# 1U 24-port keystone patch panel, sold empty

## Who needs it
- Installers who end fixed building cables in 19-inch racks. They choose their own snap-in jacks, shielded or not, and want to change one without disturbing the others.

## What it must fit
- EIA-310 / IEC 60297: 482.6 ± 0.4 mm wide, four M6 screws on 465.1 × 31.75 mm, 450 mm between posts, 44.45 mm unit pitch.
- Keystone jacks: front 14.5 × 16 mm, catching edges 19.4 ± 0.15 mm apart. The nose reaches 7.8 to 8.6 mm ahead of the catching plane, and the latch needs 3 mm free above the upper edge.
- Jacks with caps reach 45 mm behind the panel face.
- Cable ties up to 3.6 mm wide; a bonding lead with an M4 ring lug.

## Targets
- 24 ports in one row, jack fronts within 1.5 mm of the face.
- One jack changed from behind, neighbours in service.
- Every cable tied separately, at least 25 mm behind its jack.
- Depth up to 110 mm; mass up to 550 g, for freight.
- Cables: 24 hanging 2.5 m at 50 g/m. Lasting set up to 0.5 mm, even if they are gathered at one end.
- With cables spread along the row, no contact with panels above or below.
- Plug push: 30 N on any port.
- Shielded jacks bonded to the rack lead.
- Dry indoor use; light grey RAL 7035, to match racks.

## Business
- 50,000 a year; factory cost up to €4.00.
- We are a mid-sized rack accessory maker. We and our regular suppliers mould plastics, extrude and cast aluminium, machine, cut, press and fold sheet, form wire, weld, rivet, plate and paint.

**Design reasoning**

## What the brief comes down to

Two things are hard: a jack must swing into a flush window, and cable weight acts far behind a thin face.

- Cables: 24 × 2.5 m × 0.05 kg/m = 3 kg, so 30 N.
- Ties must sit at least 45 + 25 = 70 mm behind the face. I put their line at 83.5 mm, which twists the panel with 30 × 83.5 = 2,500 N·mm.
- A plug pushes one jack back with 30 N.

## Where the jacks catch

| Layout | At the brief's limits | Verdict |
|---|---|---|
| One flat plate, jacks caught in the face | Noses stand up to 8.6 mm proud; 1.5 allowed | Out |
| One ABS moulding | Shielded jacks need an added metal rail; cable arms 11 mm wide need about 6 mm thickness to stay near 8 MPa against creep | Out |
| One steel blank folded into a box | Saves a weld, but bend errors shift the rear openings against the windows, and no plug can line them up again; the longest nose has only 0.4 mm to spare | Out |
| Face and separate rear plate, welded | Openings can be lined up by plugs before welding | Chosen |

The rear plate's front lies 8.8 mm behind the face, so noses end 0.2 to 1.0 mm behind it before coating.

## Room for the swing

The jack hooks on the rear sill and swings up. A nose 16 mm high and N long needs √(N² + 16² − gap²) above that sill. With 0.08 mm of coat the gap between the plates is 7.6 − 0.16 = 7.44 mm. Noses of 7.8, 8.2 and 8.6 mm then need 16.17, 16.37 and 16.57 mm. A window cut 16.8 mm high would leave 16.64 mm, and under 0.1 mm of coat only 0.01 mm over the longest nose, so any offset between the plates would stop it. The windows are cut 17.2 mm high, which leaves 17.04 mm, for a wider slit above each jack.

Both sills lie 13.35 mm above the panel's lower edge. The rear openings are cut 19.5 mm high, which gives 19.30 to 19.38 mm under 0.06 to 0.1 mm of coat.

At 18.3 mm pitch, 14.9 mm windows leave webs of 3.4 mm and 3.1 mm beyond the end ports, in a body 442 mm wide that passes the posts.

## A box from two plates

The face's top and bottom edges roll back through two bends and end in legs parallel to the face. A plain flange would meet the rear plate edge-on. The legs give it 3.8 mm of flat lap for welding and close the section against twist. The upper leg ends 3.65 mm above the openings, clear of the latches.

Plates of 1.2 mm suit the mass limit: 226 g (face) + 105 g (frame) + 131 g (support) is 462 g, and coat adds some 10 g. At 1.5 mm the panel would reach about 560 g.

For the plug push, I put all 30 N on the sill of an end port, half on its 3.1 mm outer web, with the web simply supported at the middle of the laps. The moment is 15 × 8.45 × 25.05 / 33.5 = 95 N·mm. Over 3.1 × 1.2² / 6 = 0.74 mm³ that is 128 MPa, against the 140 MPa yield I allow for this soft sheet.

## Carrying the cables

A formed wire would be strong enough, but ties slide along it. A flat bar with two slots per port gives each cable its own place: a tie goes down one slot and up the next.

Three arms carry the bar. They start 0.6 mm above the panel's lower edge, which leaves 11.2 mm below the port sills, behind the weld tabs, for a tilting jack, and climb 9.4 mm behind the jacks. The bar starts 75 mm behind the face. Using the full 110 mm depth would raise arm stress by about 30%.

With the load shared evenly, an arm has 10 N at 51 mm from the end of its flare. Its section is 11 × 1.5² / 6 = 4.1 mm³, so it sees about 125 MPa. That leaves DC01 almost no margin. With all 30 N at one end I estimate 305 MPa, as the bar passes some load on. S355 at 1.5 mm holds that, but not the 370 MPa of an end arm that carries everything alone; at 1.2 mm the estimate would be about 475 MPa.

## What €4.00 and 50,000 a year decide

I assume four minutes of turret punching and folding per panel, about €3.20. Three progressive dies at €250,000 together, spread over five years, cost €1.00. Dies win.

Cutting bar and arms as one piece wastes about 360 g of steel in the two gaps. That costs less than handling and welding three loose arms.

| Piece | Material | Process | What it asks of the shape |
|---|---|---|---|
| Front plate | Steel DC01, 1.2 mm | Progressive die, edges closed by cams | Reliefs 2 mm wide at the roll ends; webs over two thicknesses; windows clear of bends |
| Jack frame | Galvanised steel DX51D, 1.2 mm | Progressive die | Flat; openings and locating pegs struck together |
| Cable support | Steel S355, forming quality, 1.5 mm | Progressive die | One thickness; slots clear of the lip's bend |
| Earth screw M4 × 6 | Zinc-plated steel | Bought | M4 thread in the frame |
| Toothed washer A4.3 | Zinc-plated spring steel | Bought | Bare metal under it |

The laps are too narrow for spot welds, so the joints are laser welded. The frame's zinc must be thin, because its vapour makes pores in a lap weld. Powder coat follows welding, and the box's open ends let the wash drain.

## Earth path

The frame's back stays unpainted from the support's tabs up. Shielded jacks bear on zinc there, and so does the toothed washer. A drawn collar lengthens the M4 thread from 1.2 to 2.5 mm. It stands above the web between ports 23 and 24, and the screw head clears the openings by 1.15 mm.

The collar's centre lies 38 mm above the panel's lower edge. At the facing corners of the two ports that leaves the latches 38 − √(2.6² − 1.7²) − 32.85 = 3.18 mm; 0.3 mm lower, they would have only about 2.9 mm of the 3 mm they need. In return, the collar's notch runs 0.7 mm into the bend of the upper leg.

## Putting it together

1. Lay the front plate face down. Set the frame on its legs, its 3 mm pegs in 3.1 mm notches; plugs through the end ports line up the openings.
2. Weld along both legs.
3. Set the support's pegs in the pits behind the frame's pegs; weld the three tabs.
4. Wash, mask the frame's back, plug the thread, coat and cure.
5. Gauge the ports; fit washer and earth screw.

## Check against the brief

- **Rack fit:** met, if errors in the bends add no more than 0.15 mm to the height. 482.8 mm wide at most; the body is 442.2 mm between posts; slots of 10.3 × 7 mm before coating pass M6. The panel is made 43.3 mm high: 43.3 + 0.2 = 43.5 mm under the thickest coat stays 0.15 mm below the standard's 44.45 − 0.8 = 43.65 mm. Made 43.5 mm high, it would go 0.05 mm over.
- **24 ports, catching edges:** met by the sizes above, within 19.25 to 19.55 mm, if punching takes no more than 0.05 mm off the height.
- **Latch room:** met. 3.65 mm, and about 3.2 mm beside the earth collar, at the facing corners of ports 23 and 24.
- **Jack swing:** to be tested. With 0.1 mm of coat the longest nose has 17.2 − 0.2 − 16.59 = 0.41 mm left, which any offset between the plates eats into.
- **Flush fronts:** met, about 1.1 mm back at most with coat.
- **Changing one jack:** to be tested by hand. The rear is open to the latch, but that cable's tie must be cut.
- **Cable ties:** met. 48 slots, 4.3 mm wide when coated, pass 3.6 mm ties; the bar starts 30 mm behind the jacks.
- **Depth:** met, 94.5 mm before coating.
- **Mass:** met, about 475 g coated, against 550 g.
- **Cable load:** to be tested. I estimate a set under 0.1 mm, with local yield at the ear reliefs and the corners of the end openings. A more cautious estimate puts first yield at 8 to 15 N in a frame web and 20 N in the support. This is the main doubt. Before release, a calculation past yield must show the set with cables at one end; above 0.5 mm, the frame needs stronger or thicker sheet and the support thicker arms.
- **Neighbours:** coated panels centred on their screws stand at least 0.95 mm apart, less any error in the bends; play in the slots can take 0.8 mm of that. To be tested under load: I estimate the arms dip 0.5 mm below the panel's edge. With that play taken up, they would touch a panel below that keeps its full height behind its face. They must start higher or the slots be narrower. Cables gathered at one end may push an arm onto the panel below.
- **Plug push:** to be tested. Calculation doesn't settle it: the frame's end web alone sees 128 MPa, and DX51D doesn't guarantee the 140 MPa I allow; together with the cable load it may yield. The frame needs a grade with a guaranteed yield, chosen for both loads.
- **Bonding:** path provided; resistance to be tested.
- **Indoor use and colour:** met by RAL 7035 powder and, on the bare back, zinc.
- **Cost:** not costed. Steel with scrap, press time, welding, coating, bought parts and dies are still to be added up against €4.00. Dies, the one-piece support, thin plates and a single coating run serve it.

design.py (build123d, millimetres) builds the pieces and their assembly, and ends with product, the parts list, where each made piece names the folder of its shop programs. Its other words: bodies: what moves as one, the first standing still; joins: how the copies of a body hold; order: each copy with the way it comes from, and how far; stands: false if it is held, hung or bolted down; mounted: what a wall, door or bench holds; part_of: the larger machine; carries: the load of its use; yearly: how many are made in a year; spec: the ratings, loads, sizes and flows of such a product; tools: tool points with their payload.

FILE: design.py
"""1U 24-port blank keystone patch panel: three steel stampings, welded together and powder coated."""
from math import radians, tan

from build123d import *


SHEET = 1.2  # front plate and jack frame
SUPPORT_T = 1.5  # cable support: a gauge heavier than the plates, to carry the cables

# Rack face: EIA-310 / IEC 60297, 19 inch, 1U, for M6 screws
WIDTH = 482.6
HEIGHT = 43.3  # leaves room for the coat
FIXING_X = 465.1
FIXING_Z = 31.75
FIXING_SLOT_L = 10.3
FIXING_SLOT_W = 7
EAR_R = 3

# Keystone ports, for a jack face of 14.5 x 16; the sizes leave room for the coat
PORTS = 24
PORT_PITCH = 18.3
PORT_W = 14.9
WINDOW_H = 17.2  # passes the nose of a jack that is hooked on the rear sill and swung up
CATCH_H = 19.5  # between the edges that the jack's rib and latch catch on
PORT_SILL = 13.35  # level in both plates
PORT_R = 0.3

# Jack frame
FRAME_Y = 8.8
FRAME_FOOT = 2  # height of its lower edge
FRAME_H = 41  # ends just under the crown of the upper roll
CORNER_R = 1.5

# Top and bottom edges, rolled back by two square bends
BODY_WIDTH = 442  # passes the 450 between the rack posts
ROLL_R = 3.8  # outside, at the face
RETURN_R = 3  # outside, at the jack frame
RETURN_H = 6.8  # reach of the leg that the jack frame lies on, clear of the jacks' latches
RELIEF_W = 2  # for a sturdy punch
RELIEF_DEPTH = ROLL_R + RELIEF_W / 2  # runs on past the start of the roll
RELIEF_MOUTH_R = 1.5

# Half-shears locate and key the pieces for welding: the frame's sit in notches of the lower leg,
# and the support's in the pits that these leave
PEG_PITCH = 420
PEG_D = 3
PEG_H = 0.6
PEG_PLAY = 0.1

# Earth point on the frame's bare back, above the web between the last two ports
EARTH_X = (PORTS / 2 - 1) * PORT_PITCH
EARTH_Z = 38  # keeps the collar clear of the jacks' latches
EARTH_D = 4
COLLAR_H = 1.3
COLLAR_NOTCH_D = 6  # in the upper leg
SCREW_L, HEAD_D, HEAD_H = 6, 8, 3.1  # ISO 7045 M4
WASHER_D, WASHER_BORE, WASHER_T = 8, 4.3, 0.5  # DIN 6797 A, pressed flat

# Cable support; its depths count from the back of the jack frame
SUPPORT_Y = FRAME_Y + SHEET
SUPPORT_DEPTH = 84.5
ARMS = 3
ARM_W = 11
ARM_Z = 0.6
GAP_R = 1
TAB_H = 10  # each arm ends in a weld tab that stays below the jacks
BEND_R = 1.2  # inside, at tabs and lip
FLARE = 10  # the arms widen by this toward their tabs, on each side that faces a gap
FLARE_FROM_Y = 5
FLARE_TO_Y = 17
FLARE_R = 15  # blends the flare into the arm, where the stress is highest
RAMP_Y = 39.5
RAMP_RISE = 9.4
RAMP_ANGLE = 40
RAMP_R = 2.4  # inside
BAR_W = 19.5
LIP_H = 6
TIE_SLOTS = 2 * PORTS
TIE_PITCH = 9.05
TIE_SLOT_L = 12
TIE_SLOT_W = 4.5
TIE_SLOT_Y = 73.5  # keeps the slots clear of the lip's bend

ARM_PITCH = (BODY_WIDTH - ARM_W) / (ARMS - 1)
GAP_W = ARM_PITCH - ARM_W
RAMP_TOP_Y = RAMP_Y + RAMP_RISE / tan(radians(RAMP_ANGLE))
BAR_Y = SUPPORT_DEPTH - BAR_W
BAR_TOP = RAMP_RISE + SUPPORT_T
TAB_PEG_D, TAB_PEG_H = PEG_D - PEG_PLAY, PEG_H - PEG_PLAY
STANDING = (Align.CENTER, Align.CENTER, Align.MIN)


def make_front_plate():
    """Face with its rack ears, port windows and rolled edges. The face lies at y = 0."""
    with BuildPart() as plate:
        with BuildSketch(Plane.XZ) as face:
            with Locations((0, HEIGHT / 2)):
                RectangleRounded(WIDTH, HEIGHT, EAR_R)
                with GridLocations(0, HEIGHT, 1, 2):
                    Rectangle(BODY_WIDTH, 2 * ROLL_R, mode=Mode.SUBTRACT)
                with GridLocations(BODY_WIDTH + RELIEF_W, HEIGHT, 2, 2):
                    SlotOverall(2 * RELIEF_DEPTH, RELIEF_W, rotation=90, mode=Mode.SUBTRACT)
            mouths = face.vertices().filter_by(lambda v: abs(v.X) < FIXING_X / 2).group_by(Axis.Y)
            fillet(mouths[0] + mouths[-1], RELIEF_MOUTH_R)
            with Locations((0, HEIGHT / 2)):
                with GridLocations(FIXING_X, FIXING_Z, 2, 2):
                    SlotOverall(FIXING_SLOT_L, FIXING_SLOT_W, mode=Mode.SUBTRACT)
            with Locations((0, PORT_SILL + WINDOW_H / 2)), GridLocations(PORT_PITCH, 0, PORTS, 1):
                RectangleRounded(PORT_W, WINDOW_H, PORT_R, mode=Mode.SUBTRACT)
        extrude(amount=-SHEET)

        # The upper roll mirrors the lower one
        with BuildSketch(Plane.YZ):
            with BuildLine():
                FilletPolyline((0, RETURN_H), (0, 0), (FRAME_Y, 0), (FRAME_Y, RETURN_H), radius=[ROLL_R, RETURN_R])
                offset(amount=SHEET, side=Side.LEFT)
            make_face()
            mirror(about=Plane.XZ.offset(-HEIGHT / 2))
        extrude(amount=BODY_WIDTH / 2, both=True)

        # Notches in the legs, for the frame's pegs and its earth collar
        with BuildSketch(Plane.XZ.offset(-FRAME_Y)):
            with Locations((0, RETURN_H)), GridLocations(PEG_PITCH, 0, 2, 1):
                Circle((PEG_D + PEG_PLAY) / 2)
            with Locations((EARTH_X, EARTH_Z)):
                Circle(COLLAR_NOTCH_D / 2)
        extrude(amount=RETURN_R, mode=Mode.SUBTRACT)
    return plate.part


def make_jack_frame():
    """Flat plate behind the face, whose openings the jacks latch into. Its lower edge lies at z = 0."""
    with BuildPart() as frame:
        with BuildSketch(Plane.XZ):
            with Locations((0, FRAME_H / 2)):
                RectangleRounded(BODY_WIDTH, FRAME_H, CORNER_R)
            with Locations((0, PORT_SILL - FRAME_FOOT + CATCH_H / 2)), GridLocations(PORT_PITCH, 0, PORTS, 1):
                RectangleRounded(PORT_W, CATCH_H, PORT_R, mode=Mode.SUBTRACT)
        extrude(amount=-SHEET)

        # Half-shears, and the drawn collar for the earth screw
        with Locations(Plane.XZ):
            with Locations((0, RETURN_H - FRAME_FOOT)), GridLocations(PEG_PITCH, 0, 2, 1):
                Cylinder(PEG_D / 2, PEG_H, align=STANDING)
                with Locations((0, 0, -SHEET)):
                    Cylinder(PEG_D / 2, PEG_H, align=STANDING, mode=Mode.SUBTRACT)
            with Locations((EARTH_X, EARTH_Z - FRAME_FOOT)):
                Cylinder((EARTH_D + SHEET) / 2, COLLAR_H, align=STANDING)
                Hole(EARTH_D / 2)
    return frame.part


def make_cable_support():
    """Slotted bar with a stiffening lip, on three cranked arms. The weld tabs' faces lie at y = 0."""
    with BuildPart() as support:
        with BuildSketch(Plane.YZ):
            with BuildLine():
                FilletPolyline(
                    (0, TAB_H), (0, 0), (RAMP_Y, 0), (RAMP_TOP_Y, RAMP_RISE),
                    (SUPPORT_DEPTH - SUPPORT_T, RAMP_RISE), (SUPPORT_DEPTH - SUPPORT_T, BAR_TOP - LIP_H),
                    radius=[BEND_R + SUPPORT_T, RAMP_R + SUPPORT_T, RAMP_R, BEND_R])
                offset(amount=SUPPORT_T, side=Side.LEFT)
            make_face()
        extrude(amount=BODY_WIDTH / 2, both=True)

        # Gaps between the arms, and slots for the cable ties
        side = [(GAP_W / 2 - FLARE, -SUPPORT_T), (GAP_W / 2 - FLARE, FLARE_FROM_Y),
                (GAP_W / 2, FLARE_TO_Y), (GAP_W / 2, BAR_Y)]
        with BuildSketch() as cuts:
            with GridLocations(ARM_PITCH, 0, ARMS - 1, 1):
                Polygon(*side, *[(-x, y) for x, y in reversed(side)], align=None)
            for depth, radius in (FLARE_FROM_Y, GAP_R), (FLARE_TO_Y, FLARE_R), (BAR_Y, GAP_R):
                fillet(cuts.vertices().filter_by_position(Axis.Y, depth - 0.1, depth + 0.1), radius)
            with Locations((0, TIE_SLOT_Y)), GridLocations(TIE_PITCH, 0, TIE_SLOTS, 1):
                SlotOverall(TIE_SLOT_L, TIE_SLOT_W, rotation=90)
        extrude(amount=HEIGHT, mode=Mode.SUBTRACT)

        across_sheet = support.edges().filter_by(Axis.Y).group_by(Axis.Y)
        tab_corners, lip_corners = across_sheet[0], across_sheet[-1]
        fillet(tab_corners + lip_corners, CORNER_R)

        # Half-shears on the outer tabs
        with Locations(Plane.XZ), Locations((0, RETURN_H - ARM_Z)), GridLocations(PEG_PITCH, 0, 2, 1):
            Cylinder(TAB_PEG_D / 2, TAB_PEG_H, align=STANDING)
            with Locations((0, 0, -SUPPORT_T)):
                Cylinder(TAB_PEG_D / 2, TAB_PEG_H, align=STANDING, mode=Mode.SUBTRACT)
    return support.part


def make_earth_screw():
    """Cross-recessed pan head screw; it clamps the lug of the rack's bonding lead."""
    with BuildPart() as screw:
        Cylinder(HEAD_D / 2, HEAD_H, align=STANDING)
        fillet(screw.edges().sort_by(Axis.Z)[-1], HEAD_H / 2)
        with BuildSketch():
            Circle(EARTH_D / 2)
        extrude(amount=-SCREW_L)
        with BuildSketch(Plane.XY.offset(HEAD_H)), PolarLocations(0, 2, angular_range=180):
            Rectangle(EARTH_D, 1)
        extrude(amount=-HEAD_H / 2, mode=Mode.SUBTRACT)
    return screw.part


def make_toothed_washer():
    """Bites into the frame's bare back and locks the earth screw."""
    with BuildPart() as washer:
        Cylinder(WASHER_D / 2, WASHER_T, align=STANDING)
        Hole(WASHER_BORE / 2)
    return washer.part


if __name__ == "__main__":
    assembly = Compound(children=[
        Location((0, 0, 0)) * make_front_plate(),  # Front plate-1
        Location((0, FRAME_Y, FRAME_FOOT)) * make_jack_frame(),  # Jack frame-1
        Location((0, SUPPORT_Y, ARM_Z)) * make_cable_support(),  # Cable support-1
        Location((EARTH_X, SUPPORT_Y, EARTH_Z), (-90, 0, 0)) * make_toothed_washer(),  # Toothed washer-1
        Location((EARTH_X, SUPPORT_Y + WASHER_T, EARTH_Z), (-90, 0, 0)) * make_earth_screw(),  # Earth screw-1
    ])

GREY = "#cbcccd paint"  # a powder coat, RAL 7035
CABLE_N = 30  # 24 cables, each with 2.5 m hanging from the bar
PLUG_N = 30  # a patch cord pushed into its jack

product = {
    "name": "1U 24-port keystone patch panel",
    "yearly": 50000,
    "pieces": {
        "Front plate": {"folder": "front_plate", "material": "steel DC01", "finish": GREY},
        # Its back is masked, so that shielded jacks and the earth screw bear on zinc
        "Jack frame": {"folder": "jack_frame", "material": "galvanised steel DX51D", "finish": GREY,
                       "threads": [{"male": False, "d": EARTH_D, "pitch": 0.7,
                                    "from": [EARTH_X, SHEET, EARTH_Z - FRAME_FOOT],
                                    "to": [EARTH_X, -COLLAR_H, EARTH_Z - FRAME_FOOT]}]},
        "Cable support": {"folder": "cable_support", "material": "structural steel S355", "finish": GREY},
        "Earth screw": {"bought": "ISO7045 M4x6", "finish": "zinc steel"},
        "Toothed washer": {"bought": "toothed lock washer DIN 6797 A4.3", "material": "spring steel",
                           "finish": "zinc steel"},
    },
    "bodies": {"panel": ["Front plate-1", "Jack frame-1", "Cable support-1", "Toothed washer-1", "Earth screw-1"]},
    "joins": [
        ["Jack frame-1", "Front plate-1", "weld"],  # laser stitches along both legs, unbroken at the tabs
        ["Cable support-1", "Jack frame-1", "weld"],  # laser seams along each tab's top and foot
    ],
    "order": [
        {"put": ["Front plate-1"]},
        {"put": ["Jack frame-1"], "from": [0, 1, 0], "travel": 20},
        {"put": ["Cable support-1"], "from": [0, 1, 0], "travel": 20},
        {"put": ["Toothed washer-1"], "from": [0, 1, 0], "travel": 20},  # after the coat
        {"put": ["Earth screw-1"], "from": [0, 1, 0], "travel": 20},
    ],
    "stands": False,
    "mounted": ["Front plate-1"],
    "part_of": "19-inch rack",
    "carries": [{"on": ["Cable support-1"], "newtons": CABLE_N}],
    "spec": {
        "size": [WIDTH, SUPPORT_Y + SUPPORT_DEPTH, HEIGHT],
        "grams": 463,
        "mates": [["Front plate-1", "rack 19 1U"], ["Front plate-1", "keystone hole"],
                  ["Jack frame-1", "keystone hole"]],
        "swap": {"pull": [0, -1, 0], "grip": "Front plate-1", "tools": True},  # the rack's four M6 screws
        "loads": [
            {"on": "Cable support-1", "newtons": CABLE_N, "way": [0, 0, -1],
             "at": [0, SUPPORT_Y + TIE_SLOT_Y, ARM_Z + BAR_TOP]},
            {"on": "Jack frame-1", "newtons": PLUG_N, "way": [0, 1, 0], "at": [PORT_PITCH / 2, FRAME_Y, PORT_SILL]},
        ],
    },
}
